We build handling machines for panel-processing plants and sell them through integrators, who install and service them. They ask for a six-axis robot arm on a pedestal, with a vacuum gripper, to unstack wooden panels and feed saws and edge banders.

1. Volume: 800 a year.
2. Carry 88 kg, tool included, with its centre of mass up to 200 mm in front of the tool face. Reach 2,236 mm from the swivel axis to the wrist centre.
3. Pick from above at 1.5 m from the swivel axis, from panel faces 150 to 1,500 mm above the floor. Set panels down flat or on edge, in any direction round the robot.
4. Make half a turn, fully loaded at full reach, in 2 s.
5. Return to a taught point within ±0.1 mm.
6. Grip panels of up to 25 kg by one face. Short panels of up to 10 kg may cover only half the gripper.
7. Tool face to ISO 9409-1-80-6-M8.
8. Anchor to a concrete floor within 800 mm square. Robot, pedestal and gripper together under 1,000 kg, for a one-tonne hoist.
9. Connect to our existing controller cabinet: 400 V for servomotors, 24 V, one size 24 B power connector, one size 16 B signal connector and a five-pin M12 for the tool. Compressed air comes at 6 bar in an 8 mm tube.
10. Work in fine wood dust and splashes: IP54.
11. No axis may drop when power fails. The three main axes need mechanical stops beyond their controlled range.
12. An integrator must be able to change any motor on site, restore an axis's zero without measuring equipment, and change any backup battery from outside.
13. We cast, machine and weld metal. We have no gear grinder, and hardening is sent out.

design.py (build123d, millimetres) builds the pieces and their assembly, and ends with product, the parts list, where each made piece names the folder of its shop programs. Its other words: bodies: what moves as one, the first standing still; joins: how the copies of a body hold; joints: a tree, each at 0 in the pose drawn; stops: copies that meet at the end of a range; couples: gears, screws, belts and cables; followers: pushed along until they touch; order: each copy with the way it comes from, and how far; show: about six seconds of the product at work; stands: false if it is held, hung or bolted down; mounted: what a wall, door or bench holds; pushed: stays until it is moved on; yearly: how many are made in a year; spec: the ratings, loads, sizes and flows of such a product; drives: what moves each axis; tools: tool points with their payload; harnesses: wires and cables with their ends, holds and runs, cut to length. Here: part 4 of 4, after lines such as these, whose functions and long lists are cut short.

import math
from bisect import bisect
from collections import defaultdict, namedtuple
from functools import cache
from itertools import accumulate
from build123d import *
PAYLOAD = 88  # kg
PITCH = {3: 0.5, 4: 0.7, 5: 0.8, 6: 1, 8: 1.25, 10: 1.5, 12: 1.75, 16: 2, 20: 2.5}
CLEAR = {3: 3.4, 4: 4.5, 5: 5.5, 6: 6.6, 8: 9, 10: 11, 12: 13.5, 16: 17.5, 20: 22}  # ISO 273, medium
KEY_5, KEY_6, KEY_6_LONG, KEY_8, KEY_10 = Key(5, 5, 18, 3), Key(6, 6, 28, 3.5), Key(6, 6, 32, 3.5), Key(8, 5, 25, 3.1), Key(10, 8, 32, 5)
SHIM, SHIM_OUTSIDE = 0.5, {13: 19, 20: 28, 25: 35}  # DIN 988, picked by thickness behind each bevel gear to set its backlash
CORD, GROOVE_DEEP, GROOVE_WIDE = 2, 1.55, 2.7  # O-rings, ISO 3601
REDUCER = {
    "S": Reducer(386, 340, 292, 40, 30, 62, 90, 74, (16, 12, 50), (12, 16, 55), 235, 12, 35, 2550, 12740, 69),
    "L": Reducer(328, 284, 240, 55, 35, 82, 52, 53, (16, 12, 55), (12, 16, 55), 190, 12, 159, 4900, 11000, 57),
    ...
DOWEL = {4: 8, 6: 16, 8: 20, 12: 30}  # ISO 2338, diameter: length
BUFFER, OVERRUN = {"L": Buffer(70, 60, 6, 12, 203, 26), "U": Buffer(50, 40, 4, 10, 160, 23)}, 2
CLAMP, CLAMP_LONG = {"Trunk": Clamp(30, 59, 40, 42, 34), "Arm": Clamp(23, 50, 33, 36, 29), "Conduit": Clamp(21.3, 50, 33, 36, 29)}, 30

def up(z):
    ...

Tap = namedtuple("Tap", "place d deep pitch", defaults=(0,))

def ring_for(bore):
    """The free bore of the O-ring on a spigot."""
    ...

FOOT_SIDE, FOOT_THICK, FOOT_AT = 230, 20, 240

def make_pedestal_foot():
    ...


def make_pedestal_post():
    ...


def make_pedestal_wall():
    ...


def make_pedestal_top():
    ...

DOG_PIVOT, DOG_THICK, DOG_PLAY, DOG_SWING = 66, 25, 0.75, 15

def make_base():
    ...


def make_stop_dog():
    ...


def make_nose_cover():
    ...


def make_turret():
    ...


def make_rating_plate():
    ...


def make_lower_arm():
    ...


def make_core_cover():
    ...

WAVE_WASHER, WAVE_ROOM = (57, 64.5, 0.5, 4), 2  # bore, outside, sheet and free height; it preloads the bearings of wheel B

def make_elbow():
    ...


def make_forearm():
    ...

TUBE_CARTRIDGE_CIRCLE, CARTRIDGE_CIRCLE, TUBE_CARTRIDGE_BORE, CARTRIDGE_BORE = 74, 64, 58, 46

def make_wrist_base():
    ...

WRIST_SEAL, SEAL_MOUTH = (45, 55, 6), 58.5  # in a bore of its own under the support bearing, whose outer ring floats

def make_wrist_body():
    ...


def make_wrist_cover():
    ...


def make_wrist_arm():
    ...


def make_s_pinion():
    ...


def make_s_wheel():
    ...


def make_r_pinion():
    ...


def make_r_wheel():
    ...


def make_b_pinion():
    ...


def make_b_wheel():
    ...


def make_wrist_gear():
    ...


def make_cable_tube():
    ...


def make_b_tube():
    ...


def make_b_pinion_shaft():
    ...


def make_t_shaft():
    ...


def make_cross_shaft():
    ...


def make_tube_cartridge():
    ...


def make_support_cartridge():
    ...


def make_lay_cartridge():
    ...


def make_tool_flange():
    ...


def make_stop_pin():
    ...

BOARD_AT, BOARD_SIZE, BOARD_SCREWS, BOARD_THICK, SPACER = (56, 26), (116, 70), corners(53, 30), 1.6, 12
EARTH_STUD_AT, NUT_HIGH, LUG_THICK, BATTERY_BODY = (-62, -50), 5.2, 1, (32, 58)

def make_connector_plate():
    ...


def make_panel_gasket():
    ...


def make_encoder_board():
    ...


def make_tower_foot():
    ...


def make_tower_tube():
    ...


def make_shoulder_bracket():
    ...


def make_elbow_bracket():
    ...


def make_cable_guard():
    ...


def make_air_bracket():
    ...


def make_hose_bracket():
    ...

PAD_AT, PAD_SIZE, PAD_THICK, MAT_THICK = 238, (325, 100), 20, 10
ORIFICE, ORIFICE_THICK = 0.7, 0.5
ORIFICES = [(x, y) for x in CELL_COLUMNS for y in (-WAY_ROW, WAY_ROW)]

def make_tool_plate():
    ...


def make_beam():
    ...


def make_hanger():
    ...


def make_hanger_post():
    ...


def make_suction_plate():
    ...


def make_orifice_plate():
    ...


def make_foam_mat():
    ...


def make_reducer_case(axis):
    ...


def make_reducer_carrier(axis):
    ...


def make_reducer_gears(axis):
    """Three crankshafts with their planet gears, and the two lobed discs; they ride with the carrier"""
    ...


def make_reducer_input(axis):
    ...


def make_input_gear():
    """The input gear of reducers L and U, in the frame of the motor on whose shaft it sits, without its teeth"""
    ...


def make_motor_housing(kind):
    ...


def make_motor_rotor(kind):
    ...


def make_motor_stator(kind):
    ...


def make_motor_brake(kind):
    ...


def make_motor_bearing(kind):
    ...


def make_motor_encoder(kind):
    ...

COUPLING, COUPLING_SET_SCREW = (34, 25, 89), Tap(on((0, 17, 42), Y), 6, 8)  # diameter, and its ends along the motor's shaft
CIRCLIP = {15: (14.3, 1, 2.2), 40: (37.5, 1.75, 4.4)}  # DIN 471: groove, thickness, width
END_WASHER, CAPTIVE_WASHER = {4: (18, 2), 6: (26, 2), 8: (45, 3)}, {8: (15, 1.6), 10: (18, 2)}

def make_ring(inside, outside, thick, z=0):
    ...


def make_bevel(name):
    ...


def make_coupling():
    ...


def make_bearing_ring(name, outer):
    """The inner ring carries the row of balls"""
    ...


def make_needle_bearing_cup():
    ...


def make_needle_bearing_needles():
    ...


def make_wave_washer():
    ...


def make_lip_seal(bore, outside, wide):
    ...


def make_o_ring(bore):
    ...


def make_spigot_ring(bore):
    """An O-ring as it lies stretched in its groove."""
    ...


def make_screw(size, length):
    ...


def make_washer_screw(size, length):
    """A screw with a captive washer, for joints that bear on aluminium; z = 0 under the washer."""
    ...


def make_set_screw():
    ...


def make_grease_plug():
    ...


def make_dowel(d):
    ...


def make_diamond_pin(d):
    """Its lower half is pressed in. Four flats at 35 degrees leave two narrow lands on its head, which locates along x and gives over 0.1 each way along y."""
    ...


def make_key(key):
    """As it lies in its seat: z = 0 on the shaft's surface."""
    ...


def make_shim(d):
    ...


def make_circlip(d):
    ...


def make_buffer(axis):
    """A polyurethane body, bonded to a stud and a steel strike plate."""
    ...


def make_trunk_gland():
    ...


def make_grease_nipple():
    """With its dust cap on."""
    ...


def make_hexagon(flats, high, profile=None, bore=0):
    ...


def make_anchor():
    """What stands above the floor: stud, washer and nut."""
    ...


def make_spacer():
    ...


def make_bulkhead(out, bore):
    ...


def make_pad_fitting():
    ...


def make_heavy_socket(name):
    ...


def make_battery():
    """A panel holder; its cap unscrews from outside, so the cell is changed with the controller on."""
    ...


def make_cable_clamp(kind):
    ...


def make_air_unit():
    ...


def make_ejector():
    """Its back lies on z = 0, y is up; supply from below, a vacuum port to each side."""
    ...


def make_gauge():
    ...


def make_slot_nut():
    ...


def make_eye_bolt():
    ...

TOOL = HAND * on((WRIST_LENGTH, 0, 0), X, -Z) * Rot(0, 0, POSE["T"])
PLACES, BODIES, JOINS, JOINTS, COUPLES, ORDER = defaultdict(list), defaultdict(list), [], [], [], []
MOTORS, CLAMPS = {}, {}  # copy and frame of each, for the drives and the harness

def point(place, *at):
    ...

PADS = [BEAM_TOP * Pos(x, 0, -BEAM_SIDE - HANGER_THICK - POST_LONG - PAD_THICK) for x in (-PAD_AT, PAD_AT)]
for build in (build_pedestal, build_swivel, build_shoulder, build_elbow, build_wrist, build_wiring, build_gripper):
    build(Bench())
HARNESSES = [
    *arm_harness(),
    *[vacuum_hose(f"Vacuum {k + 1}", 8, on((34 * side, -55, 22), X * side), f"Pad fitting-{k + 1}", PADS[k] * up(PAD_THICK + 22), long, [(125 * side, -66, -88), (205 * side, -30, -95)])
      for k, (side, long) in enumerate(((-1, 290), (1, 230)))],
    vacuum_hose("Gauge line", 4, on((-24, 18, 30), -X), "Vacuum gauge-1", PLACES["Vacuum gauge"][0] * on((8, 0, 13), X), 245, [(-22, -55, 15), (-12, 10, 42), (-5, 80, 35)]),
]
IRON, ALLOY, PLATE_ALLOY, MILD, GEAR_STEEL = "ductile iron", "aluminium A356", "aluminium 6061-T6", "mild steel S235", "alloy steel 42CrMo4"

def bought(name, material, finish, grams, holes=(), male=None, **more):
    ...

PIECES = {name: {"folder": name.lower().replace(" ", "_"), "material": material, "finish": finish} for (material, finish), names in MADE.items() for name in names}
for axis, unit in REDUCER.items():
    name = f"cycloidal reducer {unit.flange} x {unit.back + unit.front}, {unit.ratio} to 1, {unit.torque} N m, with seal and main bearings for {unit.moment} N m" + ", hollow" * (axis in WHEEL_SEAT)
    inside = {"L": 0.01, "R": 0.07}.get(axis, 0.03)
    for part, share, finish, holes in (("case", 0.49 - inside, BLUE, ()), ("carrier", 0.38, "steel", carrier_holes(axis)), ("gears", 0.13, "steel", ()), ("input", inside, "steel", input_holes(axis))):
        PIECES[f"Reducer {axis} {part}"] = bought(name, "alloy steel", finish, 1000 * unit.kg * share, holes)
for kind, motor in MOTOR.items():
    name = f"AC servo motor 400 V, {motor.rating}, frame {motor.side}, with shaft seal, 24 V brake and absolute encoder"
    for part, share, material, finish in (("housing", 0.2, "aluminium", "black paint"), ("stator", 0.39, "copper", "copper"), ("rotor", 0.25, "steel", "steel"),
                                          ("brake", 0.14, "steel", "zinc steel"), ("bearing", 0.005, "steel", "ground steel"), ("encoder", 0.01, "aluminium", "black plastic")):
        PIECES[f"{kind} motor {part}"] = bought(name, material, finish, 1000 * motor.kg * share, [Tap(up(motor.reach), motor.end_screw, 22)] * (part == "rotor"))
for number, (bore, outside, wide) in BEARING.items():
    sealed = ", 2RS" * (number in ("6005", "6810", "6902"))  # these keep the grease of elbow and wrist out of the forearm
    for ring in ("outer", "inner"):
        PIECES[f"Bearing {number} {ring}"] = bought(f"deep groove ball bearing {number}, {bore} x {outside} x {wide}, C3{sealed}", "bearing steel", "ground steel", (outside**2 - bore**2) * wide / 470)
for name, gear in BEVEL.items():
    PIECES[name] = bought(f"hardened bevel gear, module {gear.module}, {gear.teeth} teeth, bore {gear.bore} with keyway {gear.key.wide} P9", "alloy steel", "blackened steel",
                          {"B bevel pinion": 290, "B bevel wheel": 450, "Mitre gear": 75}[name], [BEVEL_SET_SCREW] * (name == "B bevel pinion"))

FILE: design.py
for name in PLACES:
    kind, _, size = name.rpartition(" ")
    if kind == "Screw":
        PIECES[name] = {"bought": f"ISO4762 {size}"}
    elif kind == "Washer screw":
        d, long = map(int, size[1:].split("x"))
        PIECES[name] = bought(f"socket screw with captive washer ISO 10644 {size}, small series", "steel", "blackened steel", d * d * (3 * d + long) / 185, male=(d, PITCH[d], long - CAPTIVE_WASHER[d][1]))
    elif kind == "Dowel":
        PIECES[name] = {"bought": f"ISO2338 {size}x{DOWEL[int(size)]}"}
    elif kind == "O ring" and int(size) in map(ring_for, (CARTRIDGE_BORE, *(unit.spigot for unit in REDUCER.values()))):
        PIECES[name] = bought(f"O-ring {size} x {CORD}, NBR 70, stretched in its groove", "rubber NBR", "black rubber", int(size) / 80)
    elif kind == "O ring":
        PIECES[name] = {"bought": f"ORING {size}x{CORD}"}
    elif kind == "Key":
        PIECES[name] = bought(f"parallel key DIN6885{'-3' * size.startswith('8x5')} A {size.replace('x', ' x ')}", "steel C45", "steel", math.prod(map(int, size.split("x"))) / 135)
    elif kind == "Shim":
        PIECES[name] = bought(f"shim ring DIN 988 {size} x {SHIM_OUTSIDE[int(size)]} x {SHIM}", "steel", "steel", int(size) / 16)
    elif kind == "Buffer":
        d, long, plate, stud, _, _ = BUFFER[size]
        PIECES[name] = bought(f"polyurethane stop buffer {d} x {long}, 95 Shore A, with steel strike plate and M{stud} stud", "TPU", "black rubber", d * d * (long + 10 * plate) / 1050, male=(stud, PITCH[stud], stud))
    elif kind == "Circlip":
        PIECES[name] = bought(f"shaft circlip DIN 471 {size} x {CIRCLIP[int(size)][1]}", "spring steel", "blackened steel", math.prod(CIRCLIP[int(size)]) / 45, flexible=True)
    elif kind == "End washer":
        outside, thick = END_WASHER[int(size[1:])]
        PIECES[name] = bought(f"shaft end washer {size}, {outside} x {thick}", "steel C45", "blackened steel", outside**2 * thick / 170)
    elif size == "clamp":
        PIECES[name] = bought(f"split cable clamp DIN 3015, bore {CLAMP[kind].bore}", "PA6", "black plastic", CLAMP[kind].wide * CLAMP[kind].high / 65)
PIECES.update({
    "Anchor": bought("floor anchor M16 with washer and nut", "steel", "zinc steel", 110, male=(16, 2, FOOT_THICK), hosted=True),
    "Washer M20": {"bought": "ISO7089 M20"},
    "Screw M20x55": {"bought": "ISO4762 M20x55", "finish": "zinc steel"},
    "Set screw": {"bought": "ISO4026 M6x6"},
    "Grease plug": bought("screw plug DIN908 M10x1, steel, hexagon socket 5", MILD, "zinc steel", 7.3, male=(10, 1, 8)),  # on thread sealant
    "Lip seal 70": bought("rotary shaft seal 70 x 90 x 10, type A, nbr", "rubber", "black rubber", 55),
    "Grease nipple": bought("button-head grease nipple M10x1 with red dust cap", "steel", "#a01838 plastic", 18, male=(10, 1, 8)),
    "Lip seal 45": bought("rotary shaft seal 45 x 55 x 6, type A, nbr", "rubber", "black rubber", 12),
    "Needle bearing": bought("drawn cup needle bearing HK1512, 15 x 21 x 12", "bearing steel", "steel", 6),
    "Needle cage": bought("drawn cup needle bearing HK1512, 15 x 21 x 12", "bearing steel", "steel", 5),
    "Wave washer": bought("wave washer for bearing preload {} x {} x {}, free height {}".format(*WAVE_WASHER), "spring steel", "blackened steel", 3, flexible=True),
    "Coupling": bought("splined sleeve coupling, keyed bore 19 to involute spline 17 x 0.8", "steel C45", "blackened steel", 330, [COUPLING_SET_SCREW]),
    "Diamond pin": bought("diamond locating pin 12 m6 x 30, head 11.96, hardened", "steel", "ground steel", 22),
    "Diamond pin 8": bought("diamond locating pin 8 m6 x 20, head 7.96, hardened", "steel", "ground steel", 6),
    "Diamond pin 6": bought("diamond locating pin 6 m6 x 16, head 5.96, hardened", "steel", "ground steel", 3),
    "Diamond pin 4": bought("diamond locating pin 4 m6 x 8, head 3.96, hardened", "steel", "ground steel", 0.6),
    "Trunk gland": bought("split multi-cable compression gland for a 64 bore, IP65, with strain relief", "rubber EPDM", "black rubber", 190),
    "Nut M6": {"bought": "ISO4032 M6"},
    "Main socket": bought("heavy-duty connector 24 B, bulkhead housing with modules for 8 x 40 A, 16 x 16 A and 12 x 10 A", "aluminium", "grey paint", 380),
    "Signal socket": bought("heavy-duty connector 16 B, bulkhead housing with insert 40 x 10 A", "aluminium", "grey paint", 260),
    "User socket": bought("M12 panel socket, 5 pins, M16 body", "brass", "nickel", 30, male=(16, 1.5, 18)),
    "Air inlet": bought("bulkhead push-in fitting M16, 8 mm tube, 10 bar", "brass", "nickel", 35, male=(16, 1.5, 18)),
    "Panel nut": bought("panel nut M16x1.5", "brass", "nickel", 5, [Tap(up(4), 16, 4, 1.5)]),

    "Battery": bought("encoder backup battery, primary lithium C cell 3.6 V 8 Ah, in a sealed panel holder with screw cap and lead", "ABS", "black plastic", 95),
    "Spacer": bought("hexagon standoff M3 x 12, female-female", "brass", "brass", 2, [Tap(up(SPACER), 3, SPACER)]),
    "Air unit": bought("air regulator 10 bar, 8 mm push-in ports, with M12 feed-through", "brass", "brass", 650),
    "Ejector": bought("compact vacuum ejector 24 V 2 W, nozzle 2.5, 190 l/min, with suction and blow-off valves, check valve and vacuum switch", "aluminium", "#8a4038 plastic", 420),
    "Vacuum gauge": bought("vacuum gauge 50 on a foot, 4 mm push-in port", "steel", "chrome", 110),
    "Pad fitting": bought("push-in pneumatic fitting M12x1.5, 8 mm tube, straight", "brass", "nickel", 22, male=(12, 1.5, 9)),
    "Slot nut": bought("T-slot nut for profile, slot 8, M6", "steel", "zinc steel", 8, [Tap(up(-2.2), 6, 5.6)]),
    "Eye bolt": bought("eye bolt M6, short shank", "steel", "zinc steel", 50, male=(6, 1, 8)),
})

# N m rated and peak at the joint, the lesser of the reducer's rating and the motor's torque x ratio x 0.85, and degrees a second
# With a panel in the gripper, the controller holds S to 125 degrees a second
DRIVES = {"S": (2550, 6370, 170), "L": (4730, 11800, 140), "U": (1960, 4900, 160), "R": (560, 1400, 230), "B": (412, 1030, 230), "T": (245, 610, 350)}


def copies(name, piece):
    return [place * piece for place in PLACES[name]]


if __name__ == "__main__":
    assembly = Compound(children=[
        *copies("Pedestal foot", make_pedestal_foot()),  # Pedestal foot
        *copies("Pedestal post", make_pedestal_post()),  # Pedestal post
        *copies("Pedestal wall", make_pedestal_wall()),  # Pedestal wall
        *copies("Pedestal top", make_pedestal_top()),  # Pedestal top
        *copies("Anchor", make_anchor()),  # Anchor
        *copies("Dowel 12", make_dowel(12)),  # Dowel 12
        *copies("Diamond pin", make_diamond_pin(12)),  # Diamond pin
        *copies("Diamond pin 8", make_diamond_pin(8)),  # Diamond pin 8
        *copies("Diamond pin 6", make_diamond_pin(6)),  # Diamond pin 6
        *copies("Reducer S case", make_reducer_case("S")),  # Reducer S case
        *copies("Reducer S carrier", make_reducer_carrier("S")),  # Reducer S carrier
        *copies("Reducer S gears", make_reducer_gears("S")),  # Reducer S gears
        *copies("Reducer S input", make_reducer_input("S")),  # Reducer S input
        *copies("O ring 330", make_spigot_ring(REDUCER["S"].spigot)),  # O ring 330
        *copies("O ring 84", make_o_ring(84)),  # O ring 84
        *copies("S wheel", make_s_wheel()),  # S wheel
        *copies("Turret", make_turret()),  # Turret
        *copies("Lip seal 70", make_lip_seal(70, 90, 10)),  # Lip seal 70
        *copies("Base", make_base()),  # Base
        *copies("Cable tube", make_cable_tube()),  # Cable tube
        *copies("Washer M20", make_ring(21, 37, 3)),  # Washer M20
        *copies("Swivel motor housing", make_motor_housing("Swivel")),  # Swivel motor housing
        *copies("Swivel motor stator", make_motor_stator("Swivel")),  # Swivel motor stator
        *copies("Swivel motor brake", make_motor_brake("Swivel")),  # Swivel motor brake
        *copies("Swivel motor encoder", make_motor_encoder("Swivel")),  # Swivel motor encoder
        *copies("Swivel motor bearing", make_motor_bearing("Swivel")),  # Swivel motor bearing
        *copies("Swivel motor rotor", make_motor_rotor("Swivel")),  # Swivel motor rotor
        *copies("O ring 120", make_o_ring(120)),  # O ring 120
        *copies("Key 10x8x32", make_key(KEY_10)),  # Key 10x8x32
        *copies("S pinion", make_s_pinion()),  # S pinion
        *copies("End washer M8", make_ring(CLEAR[8], *END_WASHER[8])),  # End washer M8
        *copies("Reducer L case", make_reducer_case("L")),  # Reducer L case
        *copies("Reducer L carrier", make_reducer_carrier("L")),  # Reducer L carrier
        *copies("Reducer L gears", make_reducer_gears("L")),  # Reducer L gears
        *copies("Reducer L input", make_input_gear()),  # Reducer L input
        *copies("O ring 275", make_spigot_ring(REDUCER["L"].spigot)),  # O ring 275
        *copies("O ring 60", make_o_ring(60)),  # O ring 60
        *copies("Shoulder motor housing", make_motor_housing("Shoulder")),  # Shoulder motor housing
        *copies("Shoulder motor stator", make_motor_stator("Shoulder")),  # Shoulder motor stator
        *copies("Shoulder motor brake", make_motor_brake("Shoulder")),  # Shoulder motor brake
        *copies("Shoulder motor encoder", make_motor_encoder("Shoulder")),  # Shoulder motor encoder
        *copies("Shoulder motor bearing", make_motor_bearing("Shoulder")),  # Shoulder motor bearing
        *copies("Shoulder motor rotor", make_motor_rotor("Shoulder")),  # Shoulder motor rotor
        *copies("Buffer L", make_buffer("L")),  # Buffer L
        *copies("Buffer U", make_buffer("U")),  # Buffer U
        *copies("Stop pin", make_stop_pin()),  # Stop pin
        *copies("Stop dog", make_stop_dog()),  # Stop dog
        *copies("Nose cover", make_nose_cover()),  # Nose cover
        *copies("Rating plate", make_rating_plate()),  # Rating plate
        *copies("Grease plug", make_grease_plug()),  # Grease plug
        *copies("Grease nipple", make_grease_nipple()),  # Grease nipple
        *copies("Lower arm", make_lower_arm()),  # Lower arm
        *copies("Core cover", make_core_cover()),  # Core cover
        *copies("Reducer R case", make_reducer_case("R")),  # Reducer R case
        *copies("Reducer R carrier", make_reducer_carrier("R")),  # Reducer R carrier
        *copies("Reducer R gears", make_reducer_gears("R")),  # Reducer R gears
        *copies("Reducer R input", make_reducer_input("R")),  # Reducer R input
        *copies("O ring 193", make_spigot_ring(REDUCER["R"].spigot)),  # O ring 193
        *copies("Dowel 6", make_dowel(6)),  # Dowel 6
        *copies("R wheel", make_r_wheel()),  # R wheel
        *copies("B wheel", make_b_wheel()),  # B wheel
        *copies("Bearing 6810 outer", make_bearing_ring("6810", True)),  # Bearing 6810 outer
        *copies("Bearing 6810 inner", make_bearing_ring("6810", False)),  # Bearing 6810 inner
        *copies("Elbow", make_elbow()),  # Elbow
        *copies("Wave washer", make_wave_washer()),  # Wave washer
        *copies("Wrist motor housing", make_motor_housing("Wrist")),  # Wrist motor housing
        *copies("Wrist motor stator", make_motor_stator("Wrist")),  # Wrist motor stator
        *copies("Wrist motor brake", make_motor_brake("Wrist")),  # Wrist motor brake
        *copies("Wrist motor encoder", make_motor_encoder("Wrist")),  # Wrist motor encoder
        *copies("Wrist motor bearing", make_motor_bearing("Wrist")),  # Wrist motor bearing
        *copies("Wrist motor rotor", make_motor_rotor("Wrist")),  # Wrist motor rotor
        *copies("O ring 100", make_o_ring(100)),  # O ring 100
        *copies("Key 6x6x32", make_key(KEY_6_LONG)),  # Key 6x6x32
        *copies("R pinion", make_r_pinion()),  # R pinion
        *copies("End washer M6", make_ring(CLEAR[6], *END_WASHER[6])),  # End washer M6
        *copies("B pinion", make_b_pinion()),  # B pinion
        *copies("Coupling", make_coupling()),  # Coupling
        *copies("Set screw", make_set_screw()),  # Set screw
        *copies("Reducer U case", make_reducer_case("U")),  # Reducer U case
        *copies("Reducer U carrier", make_reducer_carrier("U")),  # Reducer U carrier
        *copies("Reducer U gears", make_reducer_gears("U")),  # Reducer U gears
        *copies("Reducer U input", make_input_gear()),  # Reducer U input
        *copies("O ring 216", make_spigot_ring(REDUCER["U"].spigot)),  # O ring 216
        *copies("Dowel 8", make_dowel(8)),  # Dowel 8
        *copies("Elbow motor housing", make_motor_housing("Elbow")),  # Elbow motor housing
        *copies("Elbow motor stator", make_motor_stator("Elbow")),  # Elbow motor stator
        *copies("Elbow motor brake", make_motor_brake("Elbow")),  # Elbow motor brake
        *copies("Elbow motor encoder", make_motor_encoder("Elbow")),  # Elbow motor encoder
        *copies("Elbow motor bearing", make_motor_bearing("Elbow")),  # Elbow motor bearing
        *copies("Elbow motor rotor", make_motor_rotor("Elbow")),  # Elbow motor rotor
        *copies("Forearm", make_forearm()),  # Forearm
        *copies("Washer screw M8x35", make_washer_screw(8, 35)),  # Washer screw M8x35
        *copies("Wrist base", make_wrist_base()),  # Wrist base
        *copies("B tube", make_b_tube()),  # B tube
        *copies("B pinion shaft", make_b_pinion_shaft()),  # B pinion shaft
        *copies("Bearing 6005 outer", make_bearing_ring("6005", True)),  # Bearing 6005 outer
        *copies("Bearing 6005 inner", make_bearing_ring("6005", False)),  # Bearing 6005 inner
        *copies("Tube cartridge", make_tube_cartridge()),  # Tube cartridge
        *copies("Key 8x5x25", make_key(KEY_8)),  # Key 8x5x25
        *copies("B bevel pinion", make_bevel("B bevel pinion")),  # B bevel pinion
        *copies("Bearing 6902 outer", make_bearing_ring("6902", True)),  # Bearing 6902 outer
        *copies("Bearing 6902 inner", make_bearing_ring("6902", False)),  # Bearing 6902 inner
        *copies("Needle bearing", make_needle_bearing_cup()),  # Needle bearing
        *copies("Needle cage", make_needle_bearing_needles()),  # Needle cage
        *copies("T shaft", make_t_shaft()),  # T shaft
        *copies("Key 5x5x18", make_key(KEY_5)),  # Key 5x5x18
        *copies("Mitre gear", make_bevel("Mitre gear")),  # Mitre gear
        *copies("End washer M4", make_ring(CLEAR[4], *END_WASHER[4])),  # End washer M4
        *copies("Shim 13", make_shim(13)),  # Shim 13
        *copies("Shim 20", make_shim(20)),  # Shim 20
        *copies("Shim 25", make_shim(25)),  # Shim 25
        *copies("Cross shaft", make_cross_shaft()),  # Cross shaft
        *copies("Bearing 6002 outer", make_bearing_ring("6002", True)),  # Bearing 6002 outer
        *copies("Bearing 6002 inner", make_bearing_ring("6002", False)),  # Bearing 6002 inner
        *copies("Support cartridge", make_support_cartridge()),  # Support cartridge
        *copies("Circlip 15", make_circlip(15)),  # Circlip 15
        *copies("O ring 42", make_spigot_ring(CARTRIDGE_BORE)),  # O ring 42
        *copies("Reducer B case", make_reducer_case("B")),  # Reducer B case
        *copies("Reducer B carrier", make_reducer_carrier("B")),  # Reducer B carrier
        *copies("Reducer B gears", make_reducer_gears("B")),  # Reducer B gears
        *copies("Reducer B input", make_reducer_input("B")),  # Reducer B input
        *copies("O ring 130", make_spigot_ring(REDUCER["B"].spigot)),  # O ring 130
        *copies("Key 6x6x28", make_key(KEY_6)),  # Key 6x6x28
        *copies("B bevel wheel", make_bevel("B bevel wheel")),  # B bevel wheel
        *copies("Wrist body", make_wrist_body()),  # Wrist body
        *copies("Lip seal 45", make_lip_seal(*WRIST_SEAL)),  # Lip seal 45
        *copies("Bearing 6908 outer", make_bearing_ring("6908", True)),  # Bearing 6908 outer
        *copies("Bearing 6908 inner", make_bearing_ring("6908", False)),  # Bearing 6908 inner
        *copies("Circlip 40", make_circlip(40)),  # Circlip 40
        *copies("Lay cartridge", make_lay_cartridge()),  # Lay cartridge
        *copies("Wrist gear", make_wrist_gear()),  # Wrist gear
        *copies("Wrist cover", make_wrist_cover()),  # Wrist cover
        *copies("Wrist arm", make_wrist_arm()),  # Wrist arm
        *copies("Washer screw M8x30", make_washer_screw(8, 30)),  # Washer screw M8x30
        *copies("Washer screw M10x45", make_washer_screw(10, 45)),  # Washer screw M10x45
        *copies("Reducer T case", make_reducer_case("T")),  # Reducer T case
        *copies("Reducer T carrier", make_reducer_carrier("T")),  # Reducer T carrier
        *copies("Reducer T gears", make_reducer_gears("T")),  # Reducer T gears
        *copies("Reducer T input", make_reducer_input("T")),  # Reducer T input
        *copies("O ring 107", make_spigot_ring(REDUCER["T"].spigot)),  # O ring 107
        *copies("O ring 40", make_o_ring(40)),  # O ring 40
        *copies("Diamond pin 4", make_diamond_pin(4)),  # Diamond pin 4
        *copies("Tool flange", make_tool_flange()),  # Tool flange
        *copies("Hose bracket", make_hose_bracket()),  # Hose bracket
        *copies("Trunk clamp", make_cable_clamp("Trunk")),  # Trunk clamp
        *copies("Tower foot", make_tower_foot()),  # Tower foot
        *copies("Tower tube", make_tower_tube()),  # Tower tube
        *copies("Trunk gland", make_trunk_gland()),  # Trunk gland
        *copies("Shoulder bracket", make_shoulder_bracket()),  # Shoulder bracket
        *copies("Arm clamp", make_cable_clamp("Arm")),  # Arm clamp
        *copies("Elbow bracket", make_elbow_bracket()),  # Elbow bracket
        *copies("Air bracket", make_air_bracket()),  # Air bracket
        *copies("Conduit clamp", make_cable_clamp("Conduit")),  # Conduit clamp
        *copies("Cable guard", make_cable_guard()),  # Cable guard
        *copies("Air unit", make_air_unit()),  # Air unit
        *copies("Connector plate", make_connector_plate()),  # Connector plate
        *copies("Main socket", make_heavy_socket("Main socket")),  # Main socket
        *copies("Signal socket", make_heavy_socket("Signal socket")),  # Signal socket
        *copies("User socket", make_bulkhead(16, 0)),  # User socket
        *copies("Panel nut", make_hexagon(20, 4, bore=16)),  # Panel nut
        *copies("Air inlet", make_bulkhead(20, 6)),  # Air inlet
        *copies("Nut M6", make_hexagon(10, NUT_HIGH, bore=6)),  # Nut M6
        *copies("Battery", make_battery()),  # Battery
        *copies("Spacer", make_spacer()),  # Spacer
        *copies("Encoder board", make_encoder_board()),  # Encoder board
        *copies("Panel gasket", make_panel_gasket()),  # Panel gasket
        *copies("Washer screw M8x16", make_washer_screw(8, 16)),  # Washer screw M8x16
        *copies("Beam", make_beam()),  # Beam
        *copies("Slot nut", make_slot_nut()),  # Slot nut
        *copies("Hanger", make_hanger()),  # Hanger
        *copies("Hanger post", make_hanger_post()),  # Hanger post
        *copies("Suction plate", make_suction_plate()),  # Suction plate
        *copies("Orifice plate", make_orifice_plate()),  # Orifice plate
        *copies("Foam mat", make_foam_mat()),  # Foam mat
        *copies("Pad fitting", make_pad_fitting()),  # Pad fitting
        *copies("Eye bolt", make_eye_bolt()),  # Eye bolt
        *copies("Ejector", make_ejector()),  # Ejector
        *copies("Tool plate", make_tool_plate()),  # Tool plate
        *copies("Vacuum gauge", make_gauge()),  # Vacuum gauge
        *copies("Screw M3x8", make_screw(3, 8)),  # Screw M3x8
        *copies("Screw M4x8", make_screw(4, 8)),  # Screw M4x8
        *copies("Screw M4x12", make_screw(4, 12)),  # Screw M4x12
        *copies("Screw M5x10", make_screw(5, 10)),  # Screw M5x10
        *copies("Screw M5x12", make_screw(5, 12)),  # Screw M5x12
        *copies("Screw M5x20", make_screw(5, 20)),  # Screw M5x20
        *copies("Screw M5x25", make_screw(5, 25)),  # Screw M5x25
        *copies("Screw M6x12", make_screw(6, 12)),  # Screw M6x12
        *copies("Screw M6x16", make_screw(6, 16)),  # Screw M6x16
        *copies("Screw M6x18", make_screw(6, 18)),  # Screw M6x18
        *copies("Screw M6x20", make_screw(6, 20)),  # Screw M6x20
        *copies("Screw M6x28", make_screw(6, 28)),  # Screw M6x28
        *copies("Screw M6x30", make_screw(6, 30)),  # Screw M6x30
        *copies("Screw M6x35", make_screw(6, 35)),  # Screw M6x35
        *copies("Screw M6x40", make_screw(6, 40)),  # Screw M6x40
        *copies("Screw M6x45", make_screw(6, 45)),  # Screw M6x45
        *copies("Screw M8x16", make_screw(8, 16)),  # Screw M8x16
        *copies("Screw M8x20", make_screw(8, 20)),  # Screw M8x20
        *copies("Screw M8x25", make_screw(8, 25)),  # Screw M8x25
        *copies("Screw M8x28", make_screw(8, 28)),  # Screw M8x28
        *copies("Screw M8x30", make_screw(8, 30)),  # Screw M8x30
        *copies("Screw M8x35", make_screw(8, 35)),  # Screw M8x35
        *copies("Screw M8x40", make_screw(8, 40)),  # Screw M8x40
        *copies("Screw M10x45", make_screw(10, 45)),  # Screw M10x45
        *copies("Screw M12x30", make_screw(12, 30)),  # Screw M12x30
        *copies("Screw M12x35", make_screw(12, 35)),  # Screw M12x35
        *copies("Screw M12x45", make_screw(12, 45)),  # Screw M12x45
        *copies("Screw M12x50", make_screw(12, 50)),  # Screw M12x50
        *copies("Screw M12x55", make_screw(12, 55)),  # Screw M12x55
        *copies("Screw M16x55", make_screw(16, 55)),  # Screw M16x55
        *copies("Screw M20x55", make_screw(20, 55)),  # Screw M20x55
    ])

product = {
    "name": "Six-axis handling robot on a pedestal",
    "yearly": 800,
    "pieces": PIECES,
    "bodies": dict(BODIES),
    "joins": JOINS,
    "joints": JOINTS,
    "couples": COUPLES,
    "stops": [{"joint": "S stop", "at": at, "between": ["Stop dog-1", "Base-1"]} for at in (0, 2 * DOG_SWING)],
    "followers": [{"joint": "S stop", "between": ["Stop dog-1", "Turret-1"], "pushed": True}],
    "drives": [{"joint": axis, "by": [MOTORS[axis][0][1], MOTORS[axis][0][-1]], "rated": rated, "peak": peak, "speed": speed, "brake": True, **{"B": {"with": "R"}, "T": {"with": "B"}}.get(axis, {})}
               for axis, (rated, peak, speed) in DRIVES.items()],
    "tools": [{"on": "Tool flange-1", "at": point(TOOL), "payload_kg": PAYLOAD}],
    "harnesses": HARNESSES,
    "order": ORDER,
    "show": [
        {"move": {"L": -30, "U": 15, "B": -45}, "seconds": 1.3},
        {"move": {"S": 185, "L": -45, "U": 35, "B": -80, "T": 90}, "seconds": 1.8},
        {"move": {"R": 90, "B": -25, "T": -90}, "seconds": 1.2},
        {"move": {"S": 0, "L": -30, "U": 15, "R": 0, "B": -45, "T": 0}, "seconds": 1.8},
        {"move": {"L": 0, "U": 0, "B": 0}, "seconds": 1.1},
    ],
    "stands": False,
    "mounted": [f"{name}-{k + 1}" for name in ("Pedestal foot", "Anchor") for k in range(len(PLACES[name]))],
    "spec": {
        "grams": 630000 + 185000 + 12000,  # arm, and the estimated pedestal and gripper
        "volts": 400,
        "ip": 54,  # the body's; the wrist's gear rooms are sealed all round
        "loads": [{"on": "Tool flange-1", "newtons": 9.81 * PAYLOAD, "way": [0, 0, -1], "at": point(TOOL)}],
        "mates": [["Tool flange-1", "PCD 80"]],
        "flows": [{"of": "air", "bar": 0.8, "in": point(pad, *ORIFICES[0], -MAT_THICK / 2), "out": point(pad, 0, 0, PAD_THICK + 18), "bore": ORIFICE} for pad in PADS],
    },
}
